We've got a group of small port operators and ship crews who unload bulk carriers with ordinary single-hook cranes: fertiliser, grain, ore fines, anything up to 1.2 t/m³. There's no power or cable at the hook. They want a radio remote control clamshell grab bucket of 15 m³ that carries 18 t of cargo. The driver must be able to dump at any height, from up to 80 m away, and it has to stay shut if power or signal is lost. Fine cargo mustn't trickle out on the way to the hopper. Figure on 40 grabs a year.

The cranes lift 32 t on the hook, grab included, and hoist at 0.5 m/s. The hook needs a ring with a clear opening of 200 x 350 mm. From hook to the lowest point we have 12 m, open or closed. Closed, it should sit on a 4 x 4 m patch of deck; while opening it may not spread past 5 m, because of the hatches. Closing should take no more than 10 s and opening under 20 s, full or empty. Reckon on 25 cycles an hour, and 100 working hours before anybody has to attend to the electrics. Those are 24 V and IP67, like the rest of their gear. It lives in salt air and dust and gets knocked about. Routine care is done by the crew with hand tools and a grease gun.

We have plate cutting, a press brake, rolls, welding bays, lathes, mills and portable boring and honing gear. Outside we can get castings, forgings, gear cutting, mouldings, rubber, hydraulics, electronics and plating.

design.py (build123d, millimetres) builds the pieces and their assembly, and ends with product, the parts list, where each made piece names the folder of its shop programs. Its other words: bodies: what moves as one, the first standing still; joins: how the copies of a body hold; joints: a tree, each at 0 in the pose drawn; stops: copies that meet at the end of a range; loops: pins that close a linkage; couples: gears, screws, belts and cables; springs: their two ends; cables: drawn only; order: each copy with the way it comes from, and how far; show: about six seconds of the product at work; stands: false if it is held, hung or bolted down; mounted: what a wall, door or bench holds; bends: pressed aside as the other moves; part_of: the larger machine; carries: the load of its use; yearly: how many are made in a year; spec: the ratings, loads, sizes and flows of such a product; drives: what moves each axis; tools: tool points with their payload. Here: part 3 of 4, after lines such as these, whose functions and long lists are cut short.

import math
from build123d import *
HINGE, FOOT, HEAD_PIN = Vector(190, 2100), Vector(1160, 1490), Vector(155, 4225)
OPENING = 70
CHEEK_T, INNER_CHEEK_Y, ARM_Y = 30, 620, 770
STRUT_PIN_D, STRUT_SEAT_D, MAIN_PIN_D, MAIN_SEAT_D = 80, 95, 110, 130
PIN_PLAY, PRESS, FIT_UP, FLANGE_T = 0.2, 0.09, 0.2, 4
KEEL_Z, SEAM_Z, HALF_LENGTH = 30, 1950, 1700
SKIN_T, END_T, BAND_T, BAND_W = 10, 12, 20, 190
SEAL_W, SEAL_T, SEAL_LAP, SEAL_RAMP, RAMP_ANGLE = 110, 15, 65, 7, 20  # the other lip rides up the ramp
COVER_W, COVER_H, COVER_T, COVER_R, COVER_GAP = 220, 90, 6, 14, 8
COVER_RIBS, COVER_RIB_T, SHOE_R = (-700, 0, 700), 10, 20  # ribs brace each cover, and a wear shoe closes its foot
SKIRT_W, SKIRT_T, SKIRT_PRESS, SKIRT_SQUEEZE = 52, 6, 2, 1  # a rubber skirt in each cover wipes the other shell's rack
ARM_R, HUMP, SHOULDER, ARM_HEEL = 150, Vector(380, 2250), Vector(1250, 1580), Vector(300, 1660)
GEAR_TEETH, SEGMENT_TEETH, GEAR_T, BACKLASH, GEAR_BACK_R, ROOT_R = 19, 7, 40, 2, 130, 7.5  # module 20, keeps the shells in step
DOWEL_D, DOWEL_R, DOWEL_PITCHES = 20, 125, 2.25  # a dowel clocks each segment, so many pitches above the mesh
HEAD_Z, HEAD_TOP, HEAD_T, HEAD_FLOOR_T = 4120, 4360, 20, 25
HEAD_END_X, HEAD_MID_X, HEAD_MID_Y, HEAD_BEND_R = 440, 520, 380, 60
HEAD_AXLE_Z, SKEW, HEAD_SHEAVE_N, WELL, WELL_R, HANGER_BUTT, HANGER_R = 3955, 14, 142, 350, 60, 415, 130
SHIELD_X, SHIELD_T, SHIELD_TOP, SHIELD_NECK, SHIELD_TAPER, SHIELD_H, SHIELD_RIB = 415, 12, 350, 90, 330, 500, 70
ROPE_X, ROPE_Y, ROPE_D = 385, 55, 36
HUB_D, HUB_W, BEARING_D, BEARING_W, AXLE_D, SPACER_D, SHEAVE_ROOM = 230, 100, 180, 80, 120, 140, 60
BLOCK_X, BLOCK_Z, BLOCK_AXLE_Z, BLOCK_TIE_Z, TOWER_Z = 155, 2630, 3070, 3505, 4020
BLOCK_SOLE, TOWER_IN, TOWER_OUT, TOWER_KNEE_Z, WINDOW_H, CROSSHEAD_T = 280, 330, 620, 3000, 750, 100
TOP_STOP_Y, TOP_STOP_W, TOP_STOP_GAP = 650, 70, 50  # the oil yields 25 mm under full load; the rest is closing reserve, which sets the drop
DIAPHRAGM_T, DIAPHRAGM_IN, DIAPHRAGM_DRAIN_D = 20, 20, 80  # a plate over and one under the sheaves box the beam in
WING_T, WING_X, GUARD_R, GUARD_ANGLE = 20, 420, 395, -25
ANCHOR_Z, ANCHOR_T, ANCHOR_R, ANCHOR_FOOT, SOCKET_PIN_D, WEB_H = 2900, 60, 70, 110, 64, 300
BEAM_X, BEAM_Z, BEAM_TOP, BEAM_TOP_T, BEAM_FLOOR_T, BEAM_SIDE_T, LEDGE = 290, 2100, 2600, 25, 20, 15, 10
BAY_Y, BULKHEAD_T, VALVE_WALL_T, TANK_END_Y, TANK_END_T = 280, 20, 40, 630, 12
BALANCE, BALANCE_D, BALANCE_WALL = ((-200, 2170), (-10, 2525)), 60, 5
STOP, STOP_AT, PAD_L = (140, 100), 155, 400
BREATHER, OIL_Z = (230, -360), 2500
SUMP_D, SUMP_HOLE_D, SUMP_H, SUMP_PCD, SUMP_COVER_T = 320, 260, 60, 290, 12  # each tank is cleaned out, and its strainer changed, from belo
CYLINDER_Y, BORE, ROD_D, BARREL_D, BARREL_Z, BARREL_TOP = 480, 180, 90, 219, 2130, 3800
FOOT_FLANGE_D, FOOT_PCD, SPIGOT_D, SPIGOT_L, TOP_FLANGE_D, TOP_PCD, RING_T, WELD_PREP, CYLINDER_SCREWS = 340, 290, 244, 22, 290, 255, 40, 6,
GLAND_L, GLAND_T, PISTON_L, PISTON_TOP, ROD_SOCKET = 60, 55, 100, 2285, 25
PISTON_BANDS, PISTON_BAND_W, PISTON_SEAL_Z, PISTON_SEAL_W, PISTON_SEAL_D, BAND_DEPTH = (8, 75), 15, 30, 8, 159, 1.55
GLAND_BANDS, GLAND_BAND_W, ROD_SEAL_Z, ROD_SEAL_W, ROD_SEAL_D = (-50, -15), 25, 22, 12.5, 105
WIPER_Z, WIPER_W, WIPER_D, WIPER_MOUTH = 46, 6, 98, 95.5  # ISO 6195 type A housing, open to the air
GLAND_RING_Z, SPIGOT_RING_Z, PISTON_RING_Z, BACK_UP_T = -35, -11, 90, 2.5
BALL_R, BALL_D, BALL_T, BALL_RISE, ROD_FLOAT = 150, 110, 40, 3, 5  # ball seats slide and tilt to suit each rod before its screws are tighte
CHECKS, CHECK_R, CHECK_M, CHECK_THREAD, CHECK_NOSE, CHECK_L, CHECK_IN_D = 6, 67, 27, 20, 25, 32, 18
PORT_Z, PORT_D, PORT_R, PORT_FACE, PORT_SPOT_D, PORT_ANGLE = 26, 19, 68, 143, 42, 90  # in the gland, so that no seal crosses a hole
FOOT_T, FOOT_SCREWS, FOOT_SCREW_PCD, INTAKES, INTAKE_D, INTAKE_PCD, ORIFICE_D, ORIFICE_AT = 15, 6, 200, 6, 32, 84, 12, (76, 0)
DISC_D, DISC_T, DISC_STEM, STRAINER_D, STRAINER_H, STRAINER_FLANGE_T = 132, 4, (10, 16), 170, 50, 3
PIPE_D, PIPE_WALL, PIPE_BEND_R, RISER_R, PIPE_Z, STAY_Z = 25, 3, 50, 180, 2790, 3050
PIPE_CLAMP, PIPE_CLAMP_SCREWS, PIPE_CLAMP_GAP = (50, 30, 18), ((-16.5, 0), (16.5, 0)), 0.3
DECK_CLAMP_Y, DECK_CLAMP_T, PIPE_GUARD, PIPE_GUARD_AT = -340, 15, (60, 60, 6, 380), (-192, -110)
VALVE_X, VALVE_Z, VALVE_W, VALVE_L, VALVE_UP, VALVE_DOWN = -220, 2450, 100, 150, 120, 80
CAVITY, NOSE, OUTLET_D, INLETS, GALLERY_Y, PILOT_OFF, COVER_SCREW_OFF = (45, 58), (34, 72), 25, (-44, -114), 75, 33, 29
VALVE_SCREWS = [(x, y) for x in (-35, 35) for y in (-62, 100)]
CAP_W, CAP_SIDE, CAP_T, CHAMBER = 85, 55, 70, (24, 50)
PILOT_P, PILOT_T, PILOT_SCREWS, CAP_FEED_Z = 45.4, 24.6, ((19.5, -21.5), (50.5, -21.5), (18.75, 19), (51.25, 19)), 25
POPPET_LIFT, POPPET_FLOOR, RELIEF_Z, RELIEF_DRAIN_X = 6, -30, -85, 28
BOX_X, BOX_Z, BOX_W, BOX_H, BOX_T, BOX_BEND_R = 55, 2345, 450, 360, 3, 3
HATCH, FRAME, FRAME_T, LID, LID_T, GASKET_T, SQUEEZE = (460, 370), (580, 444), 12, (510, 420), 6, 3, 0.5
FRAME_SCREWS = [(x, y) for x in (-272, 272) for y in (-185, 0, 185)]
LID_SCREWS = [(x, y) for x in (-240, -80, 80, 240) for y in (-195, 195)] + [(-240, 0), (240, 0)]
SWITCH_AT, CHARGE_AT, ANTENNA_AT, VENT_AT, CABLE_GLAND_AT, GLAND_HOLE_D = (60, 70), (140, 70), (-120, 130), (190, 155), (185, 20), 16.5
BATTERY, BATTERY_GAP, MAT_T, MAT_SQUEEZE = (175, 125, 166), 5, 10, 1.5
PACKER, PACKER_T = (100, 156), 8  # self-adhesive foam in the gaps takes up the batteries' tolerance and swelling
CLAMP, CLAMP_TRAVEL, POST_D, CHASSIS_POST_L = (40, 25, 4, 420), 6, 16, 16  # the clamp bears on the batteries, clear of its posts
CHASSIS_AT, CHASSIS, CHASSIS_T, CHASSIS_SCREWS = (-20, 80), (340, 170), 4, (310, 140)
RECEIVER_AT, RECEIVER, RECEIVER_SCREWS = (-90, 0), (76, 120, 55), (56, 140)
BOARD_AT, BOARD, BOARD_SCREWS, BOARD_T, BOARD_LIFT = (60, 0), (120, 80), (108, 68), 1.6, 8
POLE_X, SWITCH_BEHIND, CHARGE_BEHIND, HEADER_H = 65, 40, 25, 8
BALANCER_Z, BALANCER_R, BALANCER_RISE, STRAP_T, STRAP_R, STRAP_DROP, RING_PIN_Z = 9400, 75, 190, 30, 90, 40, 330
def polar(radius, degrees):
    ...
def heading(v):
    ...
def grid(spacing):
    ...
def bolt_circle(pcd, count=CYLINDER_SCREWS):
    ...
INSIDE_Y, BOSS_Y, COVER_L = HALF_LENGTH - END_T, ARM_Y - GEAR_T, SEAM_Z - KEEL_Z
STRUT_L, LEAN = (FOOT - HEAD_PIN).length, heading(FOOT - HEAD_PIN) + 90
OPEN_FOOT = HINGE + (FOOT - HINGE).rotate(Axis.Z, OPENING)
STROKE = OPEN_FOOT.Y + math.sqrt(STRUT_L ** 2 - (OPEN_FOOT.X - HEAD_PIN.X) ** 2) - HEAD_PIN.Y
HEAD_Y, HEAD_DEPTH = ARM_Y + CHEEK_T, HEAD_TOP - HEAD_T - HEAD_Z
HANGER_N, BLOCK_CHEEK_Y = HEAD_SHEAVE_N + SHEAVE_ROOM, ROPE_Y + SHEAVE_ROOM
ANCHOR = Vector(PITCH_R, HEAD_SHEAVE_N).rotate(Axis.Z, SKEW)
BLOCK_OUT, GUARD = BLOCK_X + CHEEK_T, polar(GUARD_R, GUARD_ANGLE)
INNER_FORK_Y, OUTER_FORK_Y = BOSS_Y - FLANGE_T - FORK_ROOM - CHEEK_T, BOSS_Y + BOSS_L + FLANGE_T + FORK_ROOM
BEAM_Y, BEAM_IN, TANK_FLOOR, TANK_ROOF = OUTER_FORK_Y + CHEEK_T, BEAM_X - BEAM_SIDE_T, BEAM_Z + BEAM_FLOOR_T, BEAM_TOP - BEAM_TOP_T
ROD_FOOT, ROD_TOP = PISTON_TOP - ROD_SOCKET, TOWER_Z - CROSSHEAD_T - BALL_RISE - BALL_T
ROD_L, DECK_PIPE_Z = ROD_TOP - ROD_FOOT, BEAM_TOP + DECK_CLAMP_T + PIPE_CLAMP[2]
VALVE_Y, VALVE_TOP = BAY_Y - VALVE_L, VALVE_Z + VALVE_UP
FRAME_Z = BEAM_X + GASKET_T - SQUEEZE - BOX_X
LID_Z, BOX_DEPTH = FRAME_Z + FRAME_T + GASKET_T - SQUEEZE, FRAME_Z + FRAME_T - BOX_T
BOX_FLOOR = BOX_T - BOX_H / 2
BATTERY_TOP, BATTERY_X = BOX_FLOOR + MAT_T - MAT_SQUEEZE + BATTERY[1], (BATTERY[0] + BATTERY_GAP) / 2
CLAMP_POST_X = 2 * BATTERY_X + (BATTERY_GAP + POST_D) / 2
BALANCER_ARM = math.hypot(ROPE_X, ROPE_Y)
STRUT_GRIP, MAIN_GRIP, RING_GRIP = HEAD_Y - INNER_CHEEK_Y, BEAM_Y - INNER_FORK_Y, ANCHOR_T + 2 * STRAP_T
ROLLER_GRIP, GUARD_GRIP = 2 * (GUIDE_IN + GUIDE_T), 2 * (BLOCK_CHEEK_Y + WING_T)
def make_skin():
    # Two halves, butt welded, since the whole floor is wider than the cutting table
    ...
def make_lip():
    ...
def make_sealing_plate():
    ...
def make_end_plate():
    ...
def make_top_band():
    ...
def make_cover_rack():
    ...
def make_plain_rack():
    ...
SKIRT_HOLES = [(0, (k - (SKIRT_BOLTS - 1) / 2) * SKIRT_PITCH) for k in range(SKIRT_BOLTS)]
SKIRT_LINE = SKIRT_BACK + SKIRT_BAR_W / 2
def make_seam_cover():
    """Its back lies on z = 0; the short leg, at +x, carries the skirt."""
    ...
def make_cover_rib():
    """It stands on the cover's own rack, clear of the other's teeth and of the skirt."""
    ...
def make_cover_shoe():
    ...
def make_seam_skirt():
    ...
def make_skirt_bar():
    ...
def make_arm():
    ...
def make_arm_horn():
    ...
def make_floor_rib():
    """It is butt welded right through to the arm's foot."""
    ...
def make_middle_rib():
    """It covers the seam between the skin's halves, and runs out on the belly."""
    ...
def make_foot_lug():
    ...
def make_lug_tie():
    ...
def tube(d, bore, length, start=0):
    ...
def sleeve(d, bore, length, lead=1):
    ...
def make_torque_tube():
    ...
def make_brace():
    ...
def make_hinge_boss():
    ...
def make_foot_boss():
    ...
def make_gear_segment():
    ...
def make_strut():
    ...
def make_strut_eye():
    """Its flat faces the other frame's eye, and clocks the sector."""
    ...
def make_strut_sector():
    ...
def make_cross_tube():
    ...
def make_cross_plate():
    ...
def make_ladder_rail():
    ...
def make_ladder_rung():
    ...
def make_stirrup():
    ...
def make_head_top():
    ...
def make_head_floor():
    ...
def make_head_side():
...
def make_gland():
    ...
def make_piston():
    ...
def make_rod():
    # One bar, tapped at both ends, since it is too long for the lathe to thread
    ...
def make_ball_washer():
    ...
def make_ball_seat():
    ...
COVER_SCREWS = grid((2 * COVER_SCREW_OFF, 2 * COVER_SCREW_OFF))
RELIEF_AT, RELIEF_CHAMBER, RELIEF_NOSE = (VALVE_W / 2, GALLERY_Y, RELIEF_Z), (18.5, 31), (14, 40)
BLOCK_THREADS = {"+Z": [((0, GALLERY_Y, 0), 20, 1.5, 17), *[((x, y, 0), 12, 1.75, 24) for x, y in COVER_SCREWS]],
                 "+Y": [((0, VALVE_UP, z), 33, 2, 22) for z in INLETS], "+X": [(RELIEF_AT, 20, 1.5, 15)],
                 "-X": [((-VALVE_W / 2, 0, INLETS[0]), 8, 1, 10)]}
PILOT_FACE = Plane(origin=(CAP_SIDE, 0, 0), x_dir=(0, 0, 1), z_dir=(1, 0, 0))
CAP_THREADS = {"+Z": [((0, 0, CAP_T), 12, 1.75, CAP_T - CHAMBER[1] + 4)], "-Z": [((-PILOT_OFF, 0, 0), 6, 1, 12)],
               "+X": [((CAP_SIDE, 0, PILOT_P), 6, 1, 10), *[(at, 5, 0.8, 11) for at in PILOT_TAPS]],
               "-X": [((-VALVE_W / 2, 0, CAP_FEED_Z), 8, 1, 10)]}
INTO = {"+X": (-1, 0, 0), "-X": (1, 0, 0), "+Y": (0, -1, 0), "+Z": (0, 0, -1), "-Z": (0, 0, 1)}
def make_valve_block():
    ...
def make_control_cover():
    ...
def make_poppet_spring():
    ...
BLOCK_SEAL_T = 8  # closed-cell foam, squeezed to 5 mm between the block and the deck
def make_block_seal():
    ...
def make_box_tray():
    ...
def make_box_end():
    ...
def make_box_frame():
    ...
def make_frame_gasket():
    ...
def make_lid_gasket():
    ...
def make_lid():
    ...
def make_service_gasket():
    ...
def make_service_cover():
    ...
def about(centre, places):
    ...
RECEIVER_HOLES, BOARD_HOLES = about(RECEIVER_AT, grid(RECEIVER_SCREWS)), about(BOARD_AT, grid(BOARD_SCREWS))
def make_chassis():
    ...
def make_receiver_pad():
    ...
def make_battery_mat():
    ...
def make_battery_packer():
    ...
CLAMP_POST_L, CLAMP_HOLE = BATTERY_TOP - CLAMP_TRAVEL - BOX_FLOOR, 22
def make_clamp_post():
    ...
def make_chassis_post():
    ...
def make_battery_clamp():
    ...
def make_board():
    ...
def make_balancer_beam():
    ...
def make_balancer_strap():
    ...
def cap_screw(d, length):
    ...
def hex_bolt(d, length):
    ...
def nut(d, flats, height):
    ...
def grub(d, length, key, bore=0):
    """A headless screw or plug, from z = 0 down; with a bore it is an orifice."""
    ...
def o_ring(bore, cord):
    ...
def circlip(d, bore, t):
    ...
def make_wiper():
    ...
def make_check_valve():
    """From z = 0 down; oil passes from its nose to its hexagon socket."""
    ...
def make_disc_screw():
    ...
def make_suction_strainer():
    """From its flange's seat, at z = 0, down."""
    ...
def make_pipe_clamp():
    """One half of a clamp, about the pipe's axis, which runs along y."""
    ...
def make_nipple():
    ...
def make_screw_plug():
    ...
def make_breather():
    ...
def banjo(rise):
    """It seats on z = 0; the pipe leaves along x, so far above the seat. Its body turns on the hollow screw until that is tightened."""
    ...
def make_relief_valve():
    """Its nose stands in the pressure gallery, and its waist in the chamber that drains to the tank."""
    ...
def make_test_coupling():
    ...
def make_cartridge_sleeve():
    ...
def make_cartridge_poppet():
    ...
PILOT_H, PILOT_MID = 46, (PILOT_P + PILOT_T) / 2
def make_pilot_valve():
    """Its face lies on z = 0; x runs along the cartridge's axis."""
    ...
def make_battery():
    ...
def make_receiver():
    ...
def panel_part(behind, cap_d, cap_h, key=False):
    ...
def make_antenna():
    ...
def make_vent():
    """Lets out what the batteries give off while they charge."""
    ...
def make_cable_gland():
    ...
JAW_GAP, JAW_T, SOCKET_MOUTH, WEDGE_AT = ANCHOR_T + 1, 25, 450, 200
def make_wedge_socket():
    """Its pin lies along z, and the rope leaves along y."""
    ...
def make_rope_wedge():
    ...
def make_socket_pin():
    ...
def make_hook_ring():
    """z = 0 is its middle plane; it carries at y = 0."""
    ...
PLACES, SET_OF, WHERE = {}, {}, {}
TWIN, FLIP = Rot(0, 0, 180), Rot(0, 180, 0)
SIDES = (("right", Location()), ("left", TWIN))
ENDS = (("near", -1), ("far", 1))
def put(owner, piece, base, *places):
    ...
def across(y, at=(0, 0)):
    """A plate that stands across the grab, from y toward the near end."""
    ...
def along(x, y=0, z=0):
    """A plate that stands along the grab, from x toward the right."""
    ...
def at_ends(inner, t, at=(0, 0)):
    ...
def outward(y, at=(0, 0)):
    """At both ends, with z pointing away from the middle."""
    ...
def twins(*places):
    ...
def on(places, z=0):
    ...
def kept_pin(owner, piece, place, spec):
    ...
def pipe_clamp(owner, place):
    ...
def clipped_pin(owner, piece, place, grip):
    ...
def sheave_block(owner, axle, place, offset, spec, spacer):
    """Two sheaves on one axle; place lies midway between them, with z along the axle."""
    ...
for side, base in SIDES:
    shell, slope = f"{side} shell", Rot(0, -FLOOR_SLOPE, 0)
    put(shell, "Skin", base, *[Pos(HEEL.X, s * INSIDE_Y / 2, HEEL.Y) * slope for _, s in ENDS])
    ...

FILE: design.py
# The right shell carries the whole seal: the plate under the lips, and at each end a shoe, a cover and its skirt
COVER_Y, COVER_AT = HALF_LENGTH + BAND_T + COVER_H, (0, KEEL_Z + COVER_L / 2)
put("right shell", "Sealing plate", Pos(-SEAL_LAP, 0, KEEL_Z - SEAL_T))
put("right shell", "Cover shoe", Location(), *twins(Pos(0, HALF_LENGTH))[::-1])
for cover in (across(-COVER_Y, COVER_AT) * FLIP, across(COVER_Y, COVER_AT) * TWIN):
    leg = cover * Location(Plane(origin=(COVER_W / 2 - COVER_T, 0, SKIRT_LINE), x_dir=(0, 0, 1), z_dir=(-1, 0, 0)))
    put("right shell", "Seam cover", cover)
    put("right shell", "Cover rib", cover, *[across(y + COVER_RIB_T / 2) for y in COVER_RIBS])
    put("right shell", "Seam skirt", leg * Pos(0, 0, -SKIRT_SQUEEZE / 2))
    put("right shell", "Skirt bar", leg * Pos(0, 0, SKIRT_T - SKIRT_SQUEEZE))
    put("right shell", "Skirt bolt", leg, *[p * FLIP for p in on(SKIRT_HOLES, -COVER_T)])

HEAD_AXIS, BLOCK_AXIS = Rot(0, 0, SKEW) * across(0, (0, HEAD_AXLE_Z)), across(0, (0, BLOCK_AXLE_Z))
put("head", "Head top", Pos(0, 0, HEAD_TOP - HEAD_T))
put("head", "Head floor", Pos(0, 0, HEAD_Z))
put("head", "Head side", Location(), *twins(along(HEAD_MID_X, 0, HEAD_Z + HEAD_DEPTH / 2) * FLIP))
put("head", "Head end", Location(), *outward(ARM_Y, (0, HEAD_Z)))
put("head", "Head cheek", Location(), *outward(INNER_CHEEK_Y, (0, HEAD_Z)))
put("head", "Sheave hanger", Rot(0, 0, SKEW), *outward(HANGER_N, (0, HEAD_AXLE_Z)))
put("head", "Hanger tie", Rot(0, 0, SKEW), *twins(across(-HANGER_N, (-(HANGER_LONG + HANGER_BUTT) / 2, HEAD_Z + (HEAD_FLOOR_T + HEAD_DEPTH) / 2))))
put("head", "Rope shield", Location(), *twins(along(SHIELD_X, 0, HEAD_Z)))
put("head", "Shield rib", Location(), *twins(across(SHIELD_T / 2, (SHIELD_X + SHIELD_T, HEAD_Z))))
sheave_block("head", "Head axle", HEAD_AXIS, HEAD_SHEAVE_N, HEAD_AXLE, "Head spacer")

put("middle beam", "Block side", Location(), *twins(along(BLOCK_X, 0, BLOCK_AXLE_Z)))
put("middle beam", "Block cheek", Location(), *outward(BLOCK_CHEEK_Y, (0, BLOCK_AXLE_Z)))
put("middle beam", "Block web", Location(), *outward(ANCHOR.Y - ANCHOR_T / 2, (0, ANCHOR_Z - 50)))
put("middle beam", "Block diaphragm", Location(), Pos(0, 0, BLOCK_Z + DIAPHRAGM_IN), Pos(0, 0, BLOCK_TIE_Z - DIAPHRAGM_IN - DIAPHRAGM_T))
put("middle beam", "Sheave guard", Location(), *twins(*at_ends(BLOCK_CHEEK_Y, WING_T, (0, BLOCK_AXLE_Z))))
put("middle beam", "Anchor lug", Location(), *twins(across(ANCHOR.Y + ANCHOR_T / 2, (ANCHOR.X, ANCHOR_Z))))
put("middle beam", "Crosshead", Location(), *on(CYLINDERS, TOWER_Z - CROSSHEAD_T))
sheave_block("middle beam", "Block axle", BLOCK_AXIS, ROPE_Y, BLOCK_AXLE, "Block spacer")
for place in twins(across(-GUARD_GRIP / 2, (GUARD.X, BLOCK_AXLE_Z + GUARD.Y))):
    clipped_pin("middle beam", "Guard pin", place, GUARD_GRIP)

STOP_WAY = heading(SHOULDER - HUMP) + OPENING
STOP_FACE = HINGE + (HUMP - HINGE).rotate(Axis.Z, OPENING) + polar(STOP_AT, STOP_WAY)
put("lower beam", "Beam floor", Pos(0, 0, BEAM_Z))
put("lower beam", "Beam top", Pos(0, 0, TANK_ROOF))
put("lower beam", "Hatch side", along(BEAM_IN, 0, BOX_Z))
put("lower beam", "Beam side", TWIN * along(BEAM_IN, 0, BOX_Z))
put("lower beam", "Inner fork", Location(), *outward(INNER_FORK_Y, (0, HINGE.Y)))
put("lower beam", "Outer fork", Location(), *outward(OUTER_FORK_Y, (0, HINGE.Y)))
put("lower beam", "Tank end", Location(), *outward(TANK_END_Y))
put("lower beam", "Bulkhead", across(-BAY_Y))
put("lower beam", "Valve wall", across(BAY_Y + LAND_T))
put("lower beam", "Balance pipe", Location(), *[across(BAY_Y + VALVE_WALL_T + 10, p) for p in BALANCE])
put("lower beam", "Stop block", Location(),
    *twins(*[Pos(STOP_FACE.X, s * (ARM_Y + CHEEK_T / 2), STOP_FACE.Y) * Rot(0, -STOP_WAY, 0) * Pos(-STOP[1] / 2, 0, STOP[0] / 2) * along(0) for _, s in ENDS]))
put("lower beam", "Rest pad", Location(), *twins(across(PAD_L / 2, (BLOCK_X + CHEEK_T / 2, BEAM_TOP + PAD_D / 2))))
put("lower beam", "Breather", Pos(*BREATHER, BEAM_TOP))
put("lower beam", "Cylinder seat", Location(), *on(CYLINDERS, BEAM_TOP))
put("lower beam", "Return pipe", Pos(VALVE_X, BAY_Y + LAND_T, VALVE_Z))
SERVICE_FACE = TWIN * along(BEAM_X, 0, BOX_Z)
put("lower beam", "Screw plug", SERVICE_FACE * Pos(LEVEL_AT))
put("lower beam", "Service gasket", SERVICE_FACE * Pos(0, 0, -SQUEEZE / 2))
put("lower beam", "Service cover", SERVICE_FACE * Pos(0, 0, GASKET_T - SQUEEZE))
put("lower beam", "Box bolt", SERVICE_FACE, *on(SERVICE_SCREWS, GASKET_T - SQUEEZE + LID_T))
for sump in on(CYLINDERS, BEAM_Z - SUMP_H):
    cover = sump * FLIP * Pos(0, 0, GASKET_T - SQUEEZE)
    put("lower beam", "Sump ring", sump)
    put("lower beam", "Sump gasket", sump * FLIP * Pos(0, 0, -SQUEEZE / 2))
    put("lower beam", "Sump cover", cover)
    put("lower beam", "Sump bolt", cover, *on(SUMP_SCREWS, SUMP_COVER_T))
    put("lower beam", "Screw plug", cover * Pos(0, 0, SUMP_COVER_T))
put("lower beam", "Clamp plate", Pos(VALVE_X, DECK_CLAMP_Y, BEAM_TOP))
put("lower beam", "Pipe guard", Location(Plane(origin=(*PIPE_GUARD_AT, BEAM_TOP + PIPE_GUARD[1]), x_dir=(0, -1, 0), z_dir=(0, 0, -1))))

for (end, s), inlet in zip(ENDS, COUPLINGS):
    barrel, rod, pipe, axis = f"{end} barrel", f"{end} rod", f"{end} pipe", Pos(0, s * CYLINDER_Y)
    port, piston, foot = axis * Rot(0, 0, s * PORT_ANGLE), axis * Pos(0, 0, PISTON_TOP - PISTON_L), axis * Pos(0, 0, BARREL_Z)
    gland = port * Pos(0, 0, BARREL_TOP)
    put(barrel, "Barrel", foot)
    put(barrel, "Foot flange", axis * Pos(0, 0, SEAT_TOP))
    put(barrel, "Top flange", gland * Pos(0, 0, -RING_T))
    put(barrel, "Foot plate", foot * Pos(0, 0, -FOOT_T))
    put(f"{end} foot disc", "Foot disc", foot)
    put(barrel, "Disc screw", foot)
    put(barrel, "Suction strainer", foot * Pos(0, 0, -FOOT_T))
    put(barrel, "Foot screw", foot, *[p * FLIP for p in on(FOOT_HOLES, -FOOT_T - STRAINER_FLANGE_T)])
    put(barrel, "Pipe stay", port * Pos(0, 0, STAY_Z - PIPE_CLAMP[1] / 2))
    put(barrel, "Spigot ring", axis * Pos(0, 0, SEAT_TOP + SPIGOT_RING_Z))
    put(barrel, "Gland", gland)
    put(barrel, "Gland ring", gland * Pos(0, 0, GLAND_RING_Z - BACK_UP_T / 2))
    put(barrel, "Gland back-up ring", gland * Pos(0, 0, GLAND_RING_Z + BACKED_GROOVE[1] / 2 - BACK_UP_T))
    put(barrel, "Rod guide ring", gland, *[Pos(0, 0, z) for z in GLAND_BANDS])
    put(barrel, "Rod seal", gland * Pos(0, 0, ROD_SEAL_Z))
    put(barrel, "Wiper", gland * Pos(0, 0, WIPER_Z))
    put(barrel, "Gland screw", gland, *on(bolt_circle(TOP_PCD), GLAND_T))
    put(barrel, "Flange screw", axis, *on(bolt_circle(FOOT_PCD), SEAT_TOP + RING_T))
    put(pipe, "Long pipe" if s < 0 else "Short pipe", axis * Pos(0, 0, BEAM_TOP))
    put(pipe, "Gland coupling", gland * Location(Plane(origin=(PORT_FACE, 0, PORT_Z), x_dir=(0, 0, -1), z_dir=(1, 0, 0))))
    put("lower beam", "Pipe coupling", Pos(*inlet, VALVE_TOP) * Rot(0, 0, s * 90))
    pipe_clamp("lower beam", port * along(RISER_R, 0, STAY_Z))
    put(rod, "Rod", axis * Pos(0, 0, ROD_FOOT))
    put(rod, "Piston", piston)
    put(rod, "Piston guide ring", piston, *[Pos(0, 0, z) for z in PISTON_BANDS])
    put(rod, "Piston seal", piston * Pos(0, 0, PISTON_SEAL_Z))
    put(rod, "Rod ring", piston * Pos(0, 0, PISTON_RING_Z + BACK_UP_T / 2))
    put(rod, "Rod back-up ring", piston * Pos(0, 0, PISTON_RING_Z - PISTON_RING_GROOVE[1] / 2))
    put(rod, "Check valve", piston, *on(CHECK_AT, PISTON_L))
    put(rod, "Piston screw", piston * FLIP, *on(ROD_HOLES))
    for owner, face in (("under crossheads", Pos(0, 0, TOWER_Z - CROSSHEAD_T) * FLIP), ("over crossheads", Pos(0, 0, TOWER_Z))):
        put(owner, "Ball seat", axis * face)
        put(owner, "Ball washer", axis * face)
    put("over crossheads", "Rod screw", axis, *on(ROD_HOLES, TOWER_Z + BALL_RISE + BALL_T))
pipe_clamp("lower beam", Pos(VALVE_X, DECK_CLAMP_Y, DECK_PIPE_Z))

VALVE = across(VALVE_Y, (VALVE_X, VALVE_Z))
PILOT = VALVE * Location(PILOT_FACE)
mouth = lambda at, face: Location(Plane(origin=at, z_dir=Vector(INTO[face]) * -1))
for piece in ("Valve block", "Control cover", "Cartridge sleeve"):
    put("valve", piece, VALVE)
put("poppet", "Cartridge poppet", VALVE)
put("valve", "Poppet spring", VALVE * Pos(0, 0, POPPET_FLOOR))
put("valve", "Throttle screw", VALVE * Pos(0, 0, POPPET_FLOOR + POPPET_LIFT + 110))
put("valve", "Throttle nut", VALVE * Pos(0, 0, CAP_T))
put("valve", "Cover screw", VALVE, *on(COVER_SCREWS, CAP_T))
put("valve", "Test coupling", VALVE * Pos(0, GALLERY_Y))
put("valve", "Relief valve", VALVE * mouth(RELIEF_AT, "+X"))
put("valve", "Pilot plug", VALVE, *[mouth(rows["-X"][0][0], "-X") for rows in (BLOCK_THREADS, CAP_THREADS)])
put("valve", "Feed orifice", VALVE * mouth((-PILOT_OFF, 0, 3), "-Z"))
put("valve", "Damping orifice", VALVE * mouth((CAP_SIDE - 1, 0, PILOT_P), "+X"))
put("valve", "Port ring", VALVE, Pos(-PILOT_OFF, 0, 0.8), Pos(PILOT_OFF, 0, 0.8), *on(DRAINS, 0.8 - VALVE_L))
put("valve", "Outlet ring", VALVE * Pos(0, 0, 1.2 - VALVE_L))
put("valve", "Pilot valve", PILOT)
put("valve", "Pilot screw", PILOT, *on(PILOT_SCREWS, PILOT_H))

put("valve", "Block seal", Pos(VALVE_X, VALVE_Y + VALVE_L / 2, (VALVE_TOP + TANK_ROOF - BLOCK_SEAL_T) / 2))
put("lower beam", "Block screw", VALVE, *on(VALVE_SCREWS))

BOX = along(BOX_X, 0, BOX_Z)
CHASSIS_PLACE = BOX * Pos(*CHASSIS_AT, BOX_T + CHASSIS_POST_L)
UPRIGHT = Rot(-90, 0, 0)
CLAMP_PLACE = BOX * Pos(0, BATTERY_TOP + CLAMP[2], BOX_T + BATTERY[2] + CLAMP[2]) * Location(Plane(origin=(0, 0, 0), x_dir=(-1, 0, 0), z_dir=(0, -1, 0)))
CLAMP_POSTS = [(s * CLAMP_POST_X, BOX_T + BATTERY[2] + CLAMP[2] - CLAMP_HOLE) for s in (-1, 1)]
put("box", "Box tray", BOX)
put("box", "Box end", BOX, *[Location(Plane(origin=(s * BOX_W / 2, 0, BOX_T), x_dir=(0, -s, 0), z_dir=(-s, 0, 0))) for s in (-1, 1)])
put("box", "Box frame", BOX * Pos(0, 0, FRAME_Z))
put("box", "Chassis post", BOX, *on(about(CHASSIS_AT, grid(CHASSIS_SCREWS)), BOX_T))
put("box", "Clamp post", BOX, *[Pos(x, BOX_FLOOR, z) * UPRIGHT for x, z in CLAMP_POSTS])
put("box", "Cable gland", BOX * Pos(*CABLE_GLAND_AT) * FLIP)
put("box", "Gland nut", BOX * Pos(*CABLE_GLAND_AT, BOX_T))
put("box", "Battery mat", BOX * Pos(0, BOX_FLOOR, BOX_T + BATTERY[2] / 2) * UPRIGHT)
put("box", "Battery", BOX, *[Pos(s * BATTERY_X, BATTERY_TOP - BATTERY[1], BOX_T + BATTERY[2] / 2) * UPRIGHT for s in (-1, 1)])
put("box", "Battery packer", BOX, *[along(2 * k * BATTERY_X - PACKER_T / 2, BATTERY_TOP - BATTERY[1] / 2, BOX_T + BATTERY[2] / 2) for k in (-1, 0, 1)])
put("box", "Battery clamp", CLAMP_PLACE)
put("box", "Clamp bolt", BOX, *[Pos(x, BATTERY_TOP + CLAMP[2], z) * UPRIGHT for x, z in CLAMP_POSTS])
put("chassis", "Chassis", CHASSIS_PLACE)
put("box", "Chassis screw", CHASSIS_PLACE, *on(grid(CHASSIS_SCREWS), CHASSIS_T))
put("chassis", "Receiver pad", CHASSIS_PLACE, *on([RECEIVER_AT], CHASSIS_T))
put("chassis", "Receiver", CHASSIS_PLACE, *on([RECEIVER_AT], CHASSIS_T + GASKET_T))
put("chassis", "Receiver screw", CHASSIS_PLACE, *on(RECEIVER_HOLES, CHASSIS_T + GASKET_T + 5))
put("chassis", "Board spacer", CHASSIS_PLACE, *on(BOARD_HOLES, CHASSIS_T))
put("chassis", "Distribution board", CHASSIS_PLACE, *on([BOARD_AT], CHASSIS_T + BOARD_LIFT))
put("chassis", "Board screw", CHASSIS_PLACE, *on(BOARD_HOLES, CHASSIS_T + BOARD_LIFT + BOARD_T))
put("lower beam", "Frame gasket", BOX * Pos(0, 0, FRAME_Z - GASKET_T + SQUEEZE / 2))
put("lower beam", "Frame bolt", BOX, *on(FRAME_SCREWS, FRAME_Z + FRAME_T))
put("lower beam", "Lid gasket", BOX * Pos(0, 0, LID_Z - GASKET_T + SQUEEZE / 2))
put("lower beam", "Box bolt", BOX, *on(LID_SCREWS, LID_Z + LID_T))
put("lid", "Lid", BOX * Pos(0, 0, LID_Z))
for piece, at in (("Main switch", SWITCH_AT), ("Charging socket", CHARGE_AT), ("Antenna", ANTENNA_AT), ("Vent", VENT_AT)):
    put("lid", piece, BOX, *on([at], LID_Z + LID_T))

BALANCER = Pos(0, 0, BALANCER_Z) * Rot(0, 0, heading(Vector(ROPE_X, ROPE_Y)))
put("balancer", "Balancer beam", BALANCER * across(ANCHOR_T / 2))
put("balancer", "Balancer strap", BALANCER, *outward(ANCHOR_T / 2, (0, RING_PIN_Z)))
put("balancer", "Hook ring", BALANCER * across(0, (0, RING_PIN_Z - (STRUT_PIN_D - PIN_PLAY) / 2)))
kept_pin("balancer", "Ring pin", BALANCER * across(-RING_GRIP / 2, (0, RING_PIN_Z)), RING_PIN)
SOCKETS = [*[("middle beam", p) for p in twins(across(ANCHOR.Y, (ANCHOR.X, ANCHOR_Z)))],
           *[("balancer", BALANCER * p) for p in twins(across(0, (BALANCER_ARM, 0)) * Rot(180, 0, 0))]]
for owner, place in SOCKETS:
    pin_place = place * FLIP if owner == "middle beam" else place
    put(owner, "Wedge socket", place)
    put(owner, "Rope wedge", place)
    put(owner, "Socket pin", pin_place)
    put(owner, "Spring pin", pin_place * Pos(0, 0, -JAW_GAP / 2 - JAW_T - 5.5) * Rot(-90, 0, 0))


def copies(piece, shape):
    return [place * shape for place in PLACES[piece]]


if __name__ == "__main__":
    assembly = Compound(children=[
        *copies("Skin", make_skin()),  # Skin
        *copies("Lip", make_lip()),  # Lip
        *copies("End plate", make_end_plate()),  # End plate
        *copies("Top band", make_top_band()),  # Top band
        *copies("Cover rack", make_cover_rack()),  # Cover rack
        *copies("Plain rack", make_plain_rack()),  # Plain rack
        *copies("Seam cover", make_seam_cover()),  # Seam cover
        *copies("Cover rib", make_cover_rib()),  # Cover rib
        *copies("Cover shoe", make_cover_shoe()),  # Cover shoe
        *copies("Seam skirt", make_seam_skirt()),  # Seam skirt
        *copies("Skirt bar", make_skirt_bar()),  # Skirt bar
        *copies("Skirt bolt", hex_bolt(10, 25)),  # Skirt bolt
        *copies("Arm", make_arm()),  # Arm
        *copies("Arm horn", make_arm_horn()),  # Arm horn
        *copies("Floor rib", make_floor_rib()),  # Floor rib
        *copies("Middle rib", make_middle_rib()),  # Middle rib
        *copies("Foot lug", make_foot_lug()),  # Foot lug
        *copies("Lug tie", make_lug_tie()),  # Lug tie
        *copies("Foot boss", make_foot_boss()),  # Foot boss
        *copies("Torque tube", make_torque_tube()),  # Torque tube
        *copies("Brace", make_brace()),  # Brace
        *copies("Hinge boss", make_hinge_boss()),  # Hinge boss
        *copies("Gear segment", make_gear_segment()),  # Gear segment
        *copies("Gear dowel", tube(DOWEL_D, 0, GEAR_T + CHEEK_T)),  # Gear dowel
        *copies("Main bush", make_main_bush()),  # Main bush
        *copies("Main washer", make_main_washer()),  # Main washer
        *copies("Strut pin", make_strut_pin()),  # Strut pin
        *copies("Small keeper", make_small_keeper()),  # Small keeper
        *copies("Small keeper bolt", hex_bolt(16, 30)),  # Small keeper bolt
        *copies("Grease nipple", make_nipple()),  # Grease nipple
        *copies("Main pin", make_main_pin()),  # Main pin
        *copies("Large keeper", make_large_keeper()),  # Large keeper
        *copies("Large keeper bolt", hex_bolt(20, 35)),  # Large keeper bolt
        *copies("Strut", make_strut()),  # Strut
        *copies("Strut eye", make_strut_eye()),  # Strut eye
        *copies("Strut sector", make_strut_sector()),  # Strut sector
        *copies("Strut bush", make_strut_bush()),  # Strut bush
        *copies("Strut washer", make_strut_washer()),  # Strut washer
        *copies("Cross tube", make_cross_tube()),  # Cross tube
        *copies("Cross plate", make_cross_plate()),  # Cross plate
        *copies("Ladder rail", make_ladder_rail()),  # Ladder rail
        *copies("Ladder rung", make_ladder_rung()),  # Ladder rung
        *copies("Stirrup", make_stirrup()),  # Stirrup
        *copies("Guide base", make_guide_base()),  # Guide base
        *copies("Guide cheek", make_guide_cheek()),  # Guide cheek
        *copies("Guide end", make_guide_end()),  # Guide end
        *copies("Guide bolt", hex_bolt(16, 30)),  # Guide bolt
        *copies("Guide roller", make_guide_roller()),  # Guide roller
        *copies("Roller bush", make_roller_bush()),  # Roller bush
        *copies("Roller pin", make_roller_pin()),  # Roller pin
        *copies("Pin circlip", circlip(32, CLIP_GROOVE[0], 1.2)),  # Pin circlip
        *copies("Sealing plate", make_sealing_plate()),  # Sealing plate
        *copies("Head top", make_head_top()),  # Head top
        *copies("Head floor", make_head_floor()),  # Head floor
        *copies("Head side", make_head_side()),  # Head side
        *copies("Head end", make_head_end()),  # Head end
        *copies("Head cheek", make_head_cheek()),  # Head cheek
        *copies("Sheave hanger", make_sheave_hanger()),  # Sheave hanger
        *copies("Hanger tie", make_hanger_tie()),  # Hanger tie
        *copies("Rope shield", make_rope_shield()),  # Rope shield
        *copies("Shield rib", make_shield_rib()),  # Shield rib
        *copies("Head axle", make_head_axle()),  # Head axle
        *copies("Head spacer", make_head_spacer()),  # Head spacer
        *copies("Sheave", make_sheave()),  # Sheave
        *copies("Bearing outer ring", sleeve(BEARING_D, 158, OUTER_RING_W)),  # Bearing outer ring
        *copies("Hub circlip", circlip(HUB_GROOVE[0], 173, 2.5)),  # Hub circlip
        *copies("Bearing inner ring", sleeve(157.8, AXLE_D, BEARING_W)),  # Bearing inner ring
        *copies("Side spacer", make_side_spacer()),  # Side spacer
        *copies("Block side", make_block_side()),  # Block side
        *copies("Block cheek", make_block_cheek()),  # Block cheek
        *copies("Block web", make_block_web()),  # Block web
        *copies("Block diaphragm", make_block_diaphragm()),  # Block diaphragm
        *copies("Sheave guard", make_sheave_guard()),  # Sheave guard
        *copies("Anchor lug", make_anchor_lug()),  # Anchor lug
        *copies("Crosshead", make_crosshead()),  # Crosshead
        *copies("Block axle", make_block_axle()),  # Block axle
        *copies("Block spacer", make_block_spacer()),  # Block spacer
        *copies("Guard pin", make_guard_pin()),  # Guard pin
        *copies("Beam floor", make_beam_floor()),  # Beam floor
        *copies("Beam top", make_beam_top()),  # Beam top
        *copies("Hatch side", make_hatch_side()),  # Hatch side
        *copies("Beam side", make_beam_side()),  # Beam side
        *copies("Inner fork", make_inner_fork()),  # Inner fork
        *copies("Outer fork", make_outer_fork()),  # Outer fork
        *copies("Tank end", make_tank_end()),  # Tank end
        *copies("Bulkhead", make_bulkhead()),  # Bulkhead
        *copies("Valve wall", make_valve_wall()),  # Valve wall
        *copies("Balance pipe", make_balance_pipe()),  # Balance pipe
        *copies("Stop block", make_stop_block()),  # Stop block
        *copies("Rest pad", make_rest_pad()),  # Rest pad
        *copies("Cylinder seat", make_cylinder_seat()),  # Cylinder seat
        *copies("Sump ring", make_sump_ring()),  # Sump ring
        *copies("Sump gasket", make_sump_gasket()),  # Sump gasket
        *copies("Sump cover", make_sump_cover()),  # Sump cover
        *copies("Sump bolt", hex_bolt(10, 30)),  # Sump bolt
        *copies("Return pipe", make_return_pipe()),  # Return pipe
        *copies("Service gasket", make_service_gasket()),  # Service gasket
        *copies("Service cover", make_service_cover()),  # Service cover
        *copies("Breather", make_breather()),  # Breather
        *copies("Screw plug", make_screw_plug()),  # Screw plug
        *copies("Barrel", make_barrel()),  # Barrel
        *copies("Foot flange", make_foot_flange()),  # Foot flange
        *copies("Top flange", make_top_flange()),  # Top flange
        *copies("Foot plate", make_foot_plate()),  # Foot plate
        *copies("Foot disc", make_foot_disc()),  # Foot disc
        *copies("Disc screw", make_disc_screw()),  # Disc screw
        *copies("Suction strainer", make_suction_strainer()),  # Suction strainer
        *copies("Foot screw", cap_screw(8, 35)),  # Foot screw
        *copies("Long pipe", make_long_pipe()),  # Long pipe
        *copies("Pipe stay", make_pipe_stay()),  # Pipe stay
        *copies("Clamp plate", make_clamp_plate()),  # Clamp plate
        *copies("Pipe clamp", make_pipe_clamp()),  # Pipe clamp
        *copies("Pipe clamp screw", cap_screw(6, 45)),  # Pipe clamp screw
        *copies("Pipe guard", make_pipe_guard()),  # Pipe guard
        *copies("Spigot ring", o_ring(235.5, 5)),  # Spigot ring
        *copies("Gland", make_gland()),  # Gland
        *copies("Gland ring", o_ring(171, 5)),  # Gland ring
        *copies("Gland back-up ring", circlip(GLAND_SPIGOT_D, BORE - 2 * BACKED_GROOVE[0], BACK_UP_T)),  # Gland back-up ring
        *copies("Rod guide ring", circlip(ROD_D + 2 * BAND_DEPTH, ROD_D + 0.1, GLAND_BAND_W)),  # Rod guide ring
        *copies("Rod seal", tube(ROD_SEAL_D, ROD_D - 2.6, ROD_SEAL_W - 0.5)),  # Rod seal
        *copies("Wiper", make_wiper()),  # Wiper
        *copies("Gland screw", cap_screw(16, 90)),  # Gland screw
        *copies("Gland coupling", banjo(RISER_R - PORT_FACE)),  # Gland coupling
        *copies("Flange screw", cap_screw(20, 65)),  # Flange screw
        *copies("Rod", make_rod()),  # Rod
        *copies("Ball seat", make_ball_seat()),  # Ball seat
        *copies("Ball washer", make_ball_washer()),  # Ball washer
        *copies("Rod screw", cap_screw(20, 220)),  # Rod screw
        *copies("Piston", make_piston()),  # Piston
        *copies("Piston guide ring", circlip(BORE - 0.1, BORE - 2 * BAND_DEPTH, PISTON_BAND_W)),  # Piston guide ring
        *copies("Piston seal", tube(BORE + 3, PISTON_SEAL_D, PISTON_SEAL_W - 0.8)),  # Piston seal
        *copies("Rod ring", o_ring(89.3, 3.5)),  # Rod ring
        *copies("Rod back-up ring", circlip(PISTON_RING_GROOVE[0], SOCKET_D, BACK_UP_T)),  # Rod back-up ring
        *copies("Check valve", make_check_valve()),  # Check valve
        *copies("Piston screw", cap_screw(20, 110)),  # Piston screw
        *copies("Short pipe", make_short_pipe()),  # Short pipe
        *copies("Valve block", make_valve_block()),  # Valve block
        *copies("Control cover", make_control_cover()),  # Control cover
        *copies("Cartridge sleeve", make_cartridge_sleeve()),  # Cartridge sleeve
        *copies("Cartridge poppet", make_cartridge_poppet()),  # Cartridge poppet
        *copies("Poppet spring", make_poppet_spring()),  # Poppet spring
        *copies("Throttle screw", hex_bolt(12, 110)),  # Throttle screw
        *copies("Throttle nut", nut(12, 19, 10)),  # Throttle nut
        *copies("Cover screw", cap_screw(12, 90)),  # Cover screw
        *copies("Pilot plug", grub(8, 8, 4)),  # Pilot plug
        *copies("Feed orifice", grub(6, 6, 3, 0.8)),  # Feed orifice
        *copies("Damping orifice", grub(6, 6, 3, 1.5)),  # Damping orifice
        *copies("Port ring", o_ring(10, 2)),  # Port ring
        *copies("Outlet ring", o_ring(30, 3)),  # Outlet ring
        *copies("Pilot valve", make_pilot_valve()),  # Pilot valve
        *copies("Pilot screw", cap_screw(5, 55)),  # Pilot screw
        *copies("Relief valve", make_relief_valve()),  # Relief valve
        *copies("Test coupling", make_test_coupling()),  # Test coupling
        *copies("Block seal", make_block_seal()),  # Block seal
        *copies("Block screw", cap_screw(12, 170)),  # Block screw
        *copies("Pipe coupling", banjo(DECK_PIPE_Z - VALVE_TOP)),  # Pipe coupling
        *copies("Box tray", make_box_tray()),  # Box tray
        *copies("Box end", make_box_end()),  # Box end
        *copies("Box frame", make_box_frame()),  # Box frame
        *copies("Chassis post", make_chassis_post()),  # Chassis post
        *copies("Clamp post", make_clamp_post()),  # Clamp post
        *copies("Cable gland", make_cable_gland()),  # Cable gland
        *copies("Gland nut", nut(16, 19, 4)),  # Gland nut
        *copies("Battery mat", make_battery_mat()),  # Battery mat
        *copies("Battery", make_battery()),  # Battery
        *copies("Battery packer", make_battery_packer()),  # Battery packer
        *copies("Battery clamp", make_battery_clamp()),  # Battery clamp
        *copies("Clamp bolt", hex_bolt(8, 30)),  # Clamp bolt
        *copies("Box bolt", hex_bolt(8, 20)),  # Box bolt
        *copies("Chassis", make_chassis()),  # Chassis
        *copies("Chassis screw", cap_screw(6, 12)),  # Chassis screw
        *copies("Receiver pad", make_receiver_pad()),  # Receiver pad
        *copies("Receiver", make_receiver()),  # Receiver
        *copies("Receiver screw", cap_screw(4, 12)),  # Receiver screw
        *copies("Board spacer", tube(6, 3.2, BOARD_LIFT)),  # Board spacer
        *copies("Distribution board", make_board()),  # Distribution board
        *copies("Board screw", cap_screw(3, 14)),  # Board screw
        *copies("Frame gasket", make_frame_gasket()),  # Frame gasket
        *copies("Frame bolt", hex_bolt(10, 30)),  # Frame bolt
        *copies("Lid gasket", make_lid_gasket()),  # Lid gasket
        *copies("Lid", make_lid()),  # Lid
        *copies("Main switch", panel_part(SWITCH_BEHIND, 30, 5, key=True)),  # Main switch
        *copies("Charging socket", panel_part(CHARGE_BEHIND, 30, 18)),  # Charging socket
        *copies("Antenna", make_antenna()),  # Antenna
        *copies("Vent", make_vent()),  # Vent
        *copies("Balancer beam", make_balancer_beam()),  # Balancer beam
        *copies("Balancer strap", make_balancer_strap()),  # Balancer strap
        *copies("Hook ring", make_hook_ring()),  # Hook ring
        *copies("Ring pin", make_ring_pin()),  # Ring pin
        *copies("Wedge socket", make_wedge_socket()),  # Wedge socket
        *copies("Rope wedge", make_rope_wedge()),  # Rope wedge
        *copies("Socket pin", make_socket_pin()),  # Socket pin
        *copies("Spring pin", tube(10, 6, 90, -45)),  # Spring pin
    ])


# Pieces

S355, WEAR, C45, ALLOY, BRONZE, RUBBER = "structural steel S355", "wear steel 450 HB", "steel C45", "alloy steel 42CrMo4", "phosphor bronze", "rubber CR"
RED, OIL_RUBBER, FOAM = "#93081c paint", "rubber NBR", "foam"
MADE = [
    (WEAR, RED, ["Skin", "Lip", "Sealing plate", "End plate", "Cover rack", "Plain rack", "Cover shoe"]),
    (S355, RED, ["Top band", "Seam cover", "Cover rib", "Skirt bar", "Arm", "Arm horn", "Floor rib", "Middle rib", "Foot lug", "Lug tie", "Foot boss", "Torque tube", "Brace",
                 "Hinge boss", "Gear segment",
                 "Strut", "Strut eye", "Cross tube", "Cross plate", "Ladder rail", "Ladder rung", "Stirrup", "Guide base", "Guide cheek", "Guide end",
                 "Strut sector", "Small keeper", "Large keeper",
                 "Head top", "Head floor", "Head side", "Head end", "Head cheek", "Sheave hanger", "Hanger tie", "Rope shield", "Shield rib",
                 "Block side", "Block cheek", "Block web", "Block diaphragm", "Sheave guard", "Anchor lug", "Crosshead",
                 "Beam floor", "Beam top", "Hatch side", "Beam side", "Inner fork", "Outer fork", "Tank end", "Bulkhead", "Valve wall", "Balance pipe", "Stop block",
                 "Rest pad", "Cylinder seat", "Sump ring", "Sump cover", "Service cover",
                 "Barrel", "Foot flange", "Top flange", "Long pipe", "Short pipe", "Pipe stay", "Clamp plate", "Pipe guard", "Gland",
                 "Box tray", "Box end", "Box frame", "Chassis post", "Clamp post", "Lid", "Balancer beam", "Balancer strap"]),
    (S355, "steel", ["Foot plate", "Foot disc", "Return pipe"]),
    (S355, "zinc steel", ["Strut washer", "Main washer", "Side spacer", "Head spacer", "Block spacer", "Battery clamp", "Chassis"]),
    (C45, RED, ["Strut pin", "Main pin", "Ring pin"]),
    (C45, "steel", ["Piston"]),
    (C45, "blackened steel", ["Guide roller", "Valve block", "Control cover"]),
    (C45, "zinc steel", ["Roller pin", "Guard pin"]),
    (ALLOY, "chrome", ["Rod"]),
    (ALLOY, "steel", ["Head axle", "Block axle"]),
    (ALLOY, "zinc steel", ["Ball seat", "Ball washer"]),
    (BRONZE, "bronze", ["Main bush", "Strut bush", "Roller bush"]),
    ("spring steel", "steel", ["Poppet spring"]),
    (RUBBER, "black rubber", ["Seam skirt", "Frame gasket", "Lid gasket", "Service gasket", "Receiver pad", "Battery mat"]),
    (OIL_RUBBER, "black rubber", ["Sump gasket"]),
    (FOAM, "black rubber", ["Battery packer", "Block seal"]),
    ("FR4", "green plastic", ["Distribution board"])]
# Screws, plugs and check valves are set with anaerobic compound, which locks them and seals the tapped holes that go through.
STANDARD = {"Small keeper bolt": "ISO4017 M16x30", "Guide bolt": "ISO4017 M16x30", "Large keeper bolt": "ISO4017 M20x35", "Frame bolt": "ISO4017 M10x30",
            "Sump bolt": "ISO4017 M10x30", "Skirt bolt": "ISO4017 M10x25", "Box bolt": "ISO4017 M8x20", "Clamp bolt": "ISO4017 M8x30",
            "Gland screw": "ISO4762 M16x90", "Flange screw": "ISO4762 M20x65", "Rod screw": "ISO4762 M20x220", "Piston screw": "ISO4762 M20x110",
            "Foot screw": "ISO4762 M8x35", "Pipe clamp screw": "ISO4762 M6x45", "Cover screw": "ISO4762 M12x90", "Block screw": "ISO4762 M12x170",
            "Pilot screw": "ISO4762 M5x55", "Gear dowel": "ISO2338 20x70",
            "Chassis screw": "ISO4762 M6x12", "Receiver screw": "ISO4762 M4x12", "Board screw": "ISO4762 M3x14", "Throttle screw": "ISO4017 M12x110",
            "Spigot ring": "ORING 235.5x5", "Gland ring": "ORING 171x5", "Rod ring": "ORING 89.3x3.5", "Port ring": "ORING 10x2", "Outlet ring": "ORING 30x3",
            "Cable gland": "GLAND M16"}


def thread(male, d, pitch, z0, z1, at=(0, 0)):
    return {"male": male, "d": d, "pitch": pitch, "from": [*at, z0], "to": [*at, z1]}


def bought(name, material, finish, grams, *threads, **more):
    return {"bought": name, "material": material, "finish": finish, "grams": grams, **({"threads": list(threads)} if threads else {}), **more}


BEARING, SOCKET = "sealed cylindrical roller bearing SL04 5024 PP, 120 x 180 x 80", "wedge socket EN 13411-6 for 36 mm rope"
CARTRIDGE, COUPLING = "2-way cartridge valve ISO 7368 size 25, 420 bar, with its seals", "cutting ring banjo coupling ISO 8434-1 25 S, M33x2, 400 bar"
UNITS = {
    "Grease nipple": bought("grease nipple DIN 71412 A M10x1", "steel", "zinc steel", 8, thread(True, 10, 1, 0, -6)),
    "Pin circlip": bought("circlip DIN 471 25x1.2", "spring steel", "blackened steel", 2, flexible=True),
    "Hub circlip": bought("circlip for bores SB 180, 2.5 thick", "spring steel", "blackened steel", 56, flexible=True),
    "Sheave": bought("crane sheave 650 for 36 mm rope, groove turned and hardened to 50 HRC, hub bored for SL04 5024", "cast steel", RED, 120000),
    "Bearing outer ring": bought(BEARING, "bearing steel 100Cr6", "steel", 2900),
    "Bearing inner ring": bought(BEARING, "bearing steel 100Cr6", "steel", 3900),
    "Breather": bought("filler breather M20x1.5 with check valve and 10 micron air filter", "steel", "zinc steel", 250, thread(True, 20, 1.5, 0, -14)),
    "Screw plug": bought("screw plug DIN 908 M20x1.5 with sealing ring", "steel", "zinc steel", 45, thread(True, 20, 1.5, 0, -14)),
    "Rod guide ring": bought("guide strip 25 x 1.5, PTFE, cut for a 90 rod", "PTFE", "brown plastic", 30, flexible=True),
    "Piston guide ring": bought("guide strip 15 x 1.5, PTFE, cut for a 180 bore", "PTFE", "brown plastic", 35, flexible=True),
    "Rod seal": bought("rod seal 90 x 105 x 12, polyurethane rubber, 400 bar", "TPU", "blue rubber", 30),
    "Wiper": bought("wiper 90 x 98 x 12 for an ISO 6195 type A housing, polyurethane rubber", "TPU", "blue rubber", 11),
    "Piston seal": bought("piston seal 180 x 159 x 8, polyurethane rubber, 400 bar", "TPU", "blue rubber", 50),
    "Gland back-up ring": bought("back-up ring 171.6 x 180 x 2.5, PTFE, split", "PTFE", "white plastic", 12, flexible=True),
    "Rod back-up ring": bought("back-up ring 90 x 95.6 x 2.5, PTFE, split", "PTFE", "white plastic", 4, flexible=True),
    "Check valve": bought("screw-in check valve M27x2, 100 l/min, 420 bar, opens at 0.3 bar, with hardened and lapped seat and nose seal", "steel", "steel", 100,
                          thread(True, CHECK_M, 2, 0, -CHECK_THREAD)),
    "Disc screw": bought("shoulder screw ISO 7379 10 x 16, M8", "steel", "blackened steel", 25, thread(True, 8, 1.25, 0, -13)),
    "Suction strainer": bought("flanged suction strainer, 125 micron, 250 l/min", "stainless steel 304", "steel", 900),
    "Pipe clamp": bought("half of a pipe clamp DIN 3015-1 for 25 mm pipe", "PP", "black plastic", 15),
    "Relief valve": bought("direct-acting relief valve cartridge M20x1.5, 95 l/min, set and sealed at 315 bar", "steel", "zinc steel", 250, thread(True, 20, 1.5, 0, -12)),
    "Test coupling": bought("gauge and bleed coupling M20x1.5 with cap, 630 bar", "steel", "zinc steel", 110, thread(True, 20, 1.5, 0, -14)),
    "Cartridge sleeve": bought(CARTRIDGE, "steel", "steel", 330),
    "Cartridge poppet": bought(CARTRIDGE, "steel", "steel", 110),
    "Throttle nut": bought("sealing lock nut M12", "steel", "zinc steel", 17, thread(False, 12, 1.75, 0, 10)),
    "Pilot plug": bought("taper plug DIN 906 M8x1", "steel", "zinc steel", 3, thread(True, 8, 1, 0, -8)),
    "Feed orifice": bought("orifice screw M6, 0.8 mm, with 100 micron screen", "brass", "brass", 1, thread(True, 6, 1, 0, -6)),
    "Damping orifice": bought("orifice screw M6, 1.5 mm", "brass", "brass", 1, thread(True, 6, 1, 0, -6)),
    "Pilot valve": bought("2/2 poppet solenoid valve ISO 4401-03, normally closed, 24 V 29 W, 350 bar, with face seals and manual override", "steel",
                          "blackened steel", 1700),
    "Gland coupling": bought(COUPLING, "steel", "zinc steel", 1400, thread(True, 33, 2, 0, -18)),
    "Pipe coupling": bought(COUPLING + ", with long neck", "steel", "zinc steel", 1600, thread(True, 33, 2, 0, -18)),
    "Gland nut": bought("lock nut M16x1.5", "PA6", "grey plastic", 1, thread(False, 16, 1.5, 0, 4)),
    "Battery": bought("sealed lead-acid battery 12 V 24 Ah", "ABS", "black plastic", 8000),
    "Receiver": bought("radio receiver 433 MHz 24 V 1 W with monitored stop relay and function relay, 8 A contacts, IP67", "PA6-GF30", "yellow plastic", 550),
    "Board spacer": bought("nylon spacer 6 x 3.2 x 8", "PA6", "white plastic", 0.2),
    "Main switch": bought("rotary main switch 24 V 10 A, IP67, M22x1.5", "PA6-GF30", "black plastic", 40, thread(True, 22, 1.5, 0, -12)),
    "Charging socket": bought("charging socket 24 V 5 A with cap, IP68, M22x1.5", "PA6-GF30", "black plastic", 35, thread(True, 22, 1.5, 0, -12)),
    "Antenna": bought("whip antenna 433 MHz with M16x1.5 foot, IP67", "PA6-GF30", "black plastic", 70, thread(True, 16, 1.5, 0, -10)),
    "Vent": bought("membrane vent M12x1.5, IP68", "PA6", "black plastic", 3, thread(True, 12, 1.5, 0, -10)),
    "Hook ring": bought("master link EN 1677-4 made to order, 56 mm, 200 x 490, WLL 50 t, certified by its maker", "steel", RED, 26800),
    "Wedge socket": bought(SOCKET, "cast steel", RED, 21000),
    "Rope wedge": bought(SOCKET, "cast steel", "zinc steel", 2400),
    "Socket pin": bought("clevis pin 64 for wedge socket", "steel", "zinc steel", 3650),
    "Spring pin": bought("spring pin ISO 8752 10x90", "spring steel", "blackened steel", 35)}
PIECES = {name: {"folder": name.lower().replace(" ", "_"), "material": material, "finish": finish} for material, finish, names in MADE for name in names}
PIECES["Control cover"]["threads"] = [thread(False, 12, 1.75, CHAMBER[1], CAP_T)]
PIECES.update({name: {"bought": size, **({"material": OIL_RUBBER} if size.startswith("ORING") else {})} for name, size in STANDARD.items()}, **UNITS)


def of(owner, *pieces):
    return [copy for piece in pieces for copy in (f"{piece}-{k + 1}" for k in range(len(PLACES[piece]))) if SET_OF[copy] == owner]


def members(*owners):
    return [copy for copy, owner in SET_OF.items() if owner in owners]


def point(place, at=(0, 0, 0)):
    return [round(v, 2) for v in (place * Pos(*at)).position]


def way(place, along):
    return [round(v, 5) + 0.0 for v in (Location((0, 0, 0), place.orientation) * Pos(*along)).position]

# Bodies and joins. Welds are MAG fillet and butt welds, oil-tight on the tanks and barrels.
# Pin bores are milled 0.8 under size on the loose pieces, which are welded up on mandrels; a portable line hone then finishes each row of bores
# in one pass, and the cylinders' seats and flanges are ground true after welding, since no weldment fits the mill

ROLLERS = [f"{side} roller {k}" for side, _ in SIDES for k in (1, 2, 3, 4)]
DISCS, DISC_LIFT = [f"{end} foot disc" for end, _ in ENDS], DISC_STEM[1] - DISC_T
BATTERIES = {"near battery": ("Battery-1", {"Battery packer-1": -1, "Battery packer-2": 1}), "far battery": ("Battery-2", {"Battery packer-3": 1})}
SHEAVES = {f"{end} {owner} sheave": owner for owner in ("head", "middle beam") for end, _ in ENDS}
BODIES = {"balancer": members("balancer"),
          "head": members("head", "head pins", "right guide", "left guide", "guide bolts"),
          "middle beam": members("middle beam", "near rod", "far rod", "under crossheads", "over crossheads"),
          "lower beam": members("lower beam", "near barrel", "far barrel", "near pipe", "far pipe", "valve", "box", "chassis", "lid", "main pins"),
          **{f"{side} shell": members(f"{side} shell", f"{side} foot pins") for side, _ in SIDES},
          **{name: members(name) for name in ["right frame", "left frame", "poppet", *DISCS, *ROLLERS, *SHEAVES]}}
JOINS = []


def join(kind, owner, *rows):
    """Each row names a piece and those that it meets. Copies pair off in turn; a single copy meets them all."""
    for piece, *others in rows:
        for other in others:
            a, b = (p if isinstance(p, list) else of(owner, p) for p in (piece, other))
            JOINS.extend([a[k % len(a)], b[k % len(b)], kind] for k in range(max(len(a), len(b))))


def join_all(owner, piece, *others):
    join("weld", owner, *[([copy], *others) for copy in of(owner, piece)])


for side, _ in SIDES:
    shell, frame_set, guide = f"{side} shell", f"{side} frame", f"{side} guide"
    skins, rack_name = [[copy] for copy in of(shell, "Skin")], "Cover rack" if side == "right" else "Plain rack"
    join("weld", shell, skins, ("Skin", "Lip", "End plate", "Arm", "Arm horn", "Floor rib", "Middle rib", "Foot lug"), ("Lip", "Floor rib", "Middle rib"),
         ("End plate", "Lip", "Top band", "Torque tube", "Brace"), (rack_name, "End plate", "Top band"),
         ("Arm", "Arm horn", "Floor rib", "Lug tie", "Torque tube", "Brace", "Hinge boss"),
         ("Foot lug", "Lug tie"), ("Foot boss", of(shell, "Arm", "Foot lug")), ("Gear segment", "Hinge boss", "Arm"))
    join("press", shell, ("Gear dowel", "Gear segment", "Arm"))
    join("press", shell, ("Main bush", "Hinge boss"))
    upper, lower = ([copy] for copy in of(frame_set, "Cross tube"))
    eyes, plates = of(frame_set, "Strut eye"), of(frame_set, "Cross plate")
    join("weld", frame_set, ("Strut", "Strut eye", upper, lower), ("Strut sector", eyes[:2]), (upper, plates[:2], "Ladder rail"),
         (lower, plates[2:], "Ladder rail", "Stirrup"))
    join_all(frame_set, "Strut", "Cross plate")
    join_all(frame_set, "Ladder rail", "Ladder rung")
    join("press", frame_set, ("Strut bush", 2 * eyes[:2] + 2 * eyes[2:]))
    join("weld", guide, ("Guide base", "Guide cheek", "Guide end"))
    join_all(guide, "Guide cheek", "Guide end")
ribs = of("right shell", "Cover rib")
join("weld", "right shell", ("Sealing plate", "Lip", "Cover shoe"), ("Cover rack", "Seam cover", "Cover shoe"), ("Seam cover", "Cover shoe"),
     *[(list(pair), "Seam cover", "Cover rack") for pair in zip(ribs, ribs[len(COVER_RIBS):])])
for roller in ROLLERS:
    join("press", roller, ("Guide roller", "Roller bush"))
for sheave in SHEAVES:
    join("press", sheave, ("Sheave", "Bearing outer ring"))
join("weld", "head", ("Head top", "Head side", "Head end", "Head cheek", "Sheave hanger"),
     ("Head floor", "Head side", "Head cheek", "Sheave hanger", "Rope shield", "Shield rib"), ("Rope shield", "Shield rib"))
join("weld", "head", ("Sheave hanger", "Head side"), ("Hanger tie", "Sheave hanger", "Head top", "Head floor", of("head", "Head side")[::-1]))
join_all("head", "Head side", "Head end", "Head cheek")
join_all("middle beam", "Block side", "Block cheek", "Block web", "Block diaphragm", "Crosshead")
join_all("middle beam", "Block cheek", "Block diaphragm")
sides = of("middle beam", "Block side")
join("weld", "middle beam", ("Block side", "Anchor lug"), ("Sheave guard", 2 * sides[:1] + 2 * sides[1:]))
walls = ("Inner fork", "Outer fork", "Tank end", "Bulkhead", "Valve wall")
for plate in ("Beam top", "Hatch side", "Beam side"):
    join_all("lower beam", plate, *walls)
join("weld", "lower beam", ("Beam top", "Hatch side", "Beam side", "Rest pad", "Cylinder seat", "Clamp plate", "Pipe guard"),
     ("Beam floor", "Hatch side", "Beam side", "Sump ring", *walls[2:]),
     ("Balance pipe", "Bulkhead", "Valve wall"), ("Return pipe", "Valve wall"))
for fork in walls[:2]:
    near, far = of("lower beam", fork)
    join("weld", "lower beam", ("Stop block", [near, far, far, near]))
PIPES = ["Long pipe-1", "Short pipe-1"]
for end, _ in ENDS:
    join("weld", f"{end} barrel", ("Barrel", "Foot flange", "Top flange", "Pipe stay"))
join("crimp", "lower beam", (PIPES, "Pipe coupling", ["Gland coupling-1", "Gland coupling-2"]))  # a cutting ring under a union nut
join("weld", "box", ("Box tray", "Box end", "Box frame", "Chassis post", "Clamp post"), ("Box frame", "Box end"))
join("weld", "balancer", ("Balancer beam", "Balancer strap"))
join("linked", "balancer", ("Hook ring", "Ring pin"))
join("glue", "box", ("Battery mat", "Box tray"), *[([battery], list(packers)) for battery, packers in BATTERIES.values()])
for owner in ("middle beam", "balancer"):
    join("press", owner, ("Spring pin", "Socket pin"))

# Joints

X, Y, Z, UP, DOWN = Vector(1, 0, 0), Vector(0, 1, 0), Vector(0, 0, 1), [0, 0, 1], [0, 0, -1]
SWING = [whole(math.degrees(math.asin((x - HEAD_PIN.X) / STRUT_L)) - LEAN) for whole, x in ((math.floor, OPEN_FOOT.X), (math.ceil, HINGE.X + (FOOT - HINGE).length))]


def spin(name, on, copy):
    return {"name": name, "type": "hinge", "on": on, "moves": name, "at": point(WHERE[copy]), "axis": way(WHERE[copy], (0, 0, 1))}


# Once the valve opens, the ropes lift the middle beam until its top stops bear under the head, and the rods come out that much further.
# Tackle and cylinders share the shells' travel: their sum stays between 0, where the lips meet, and STROKE, where the arms meet their stops.
ROD_STROKE = STROKE + TOP_STOP_GAP
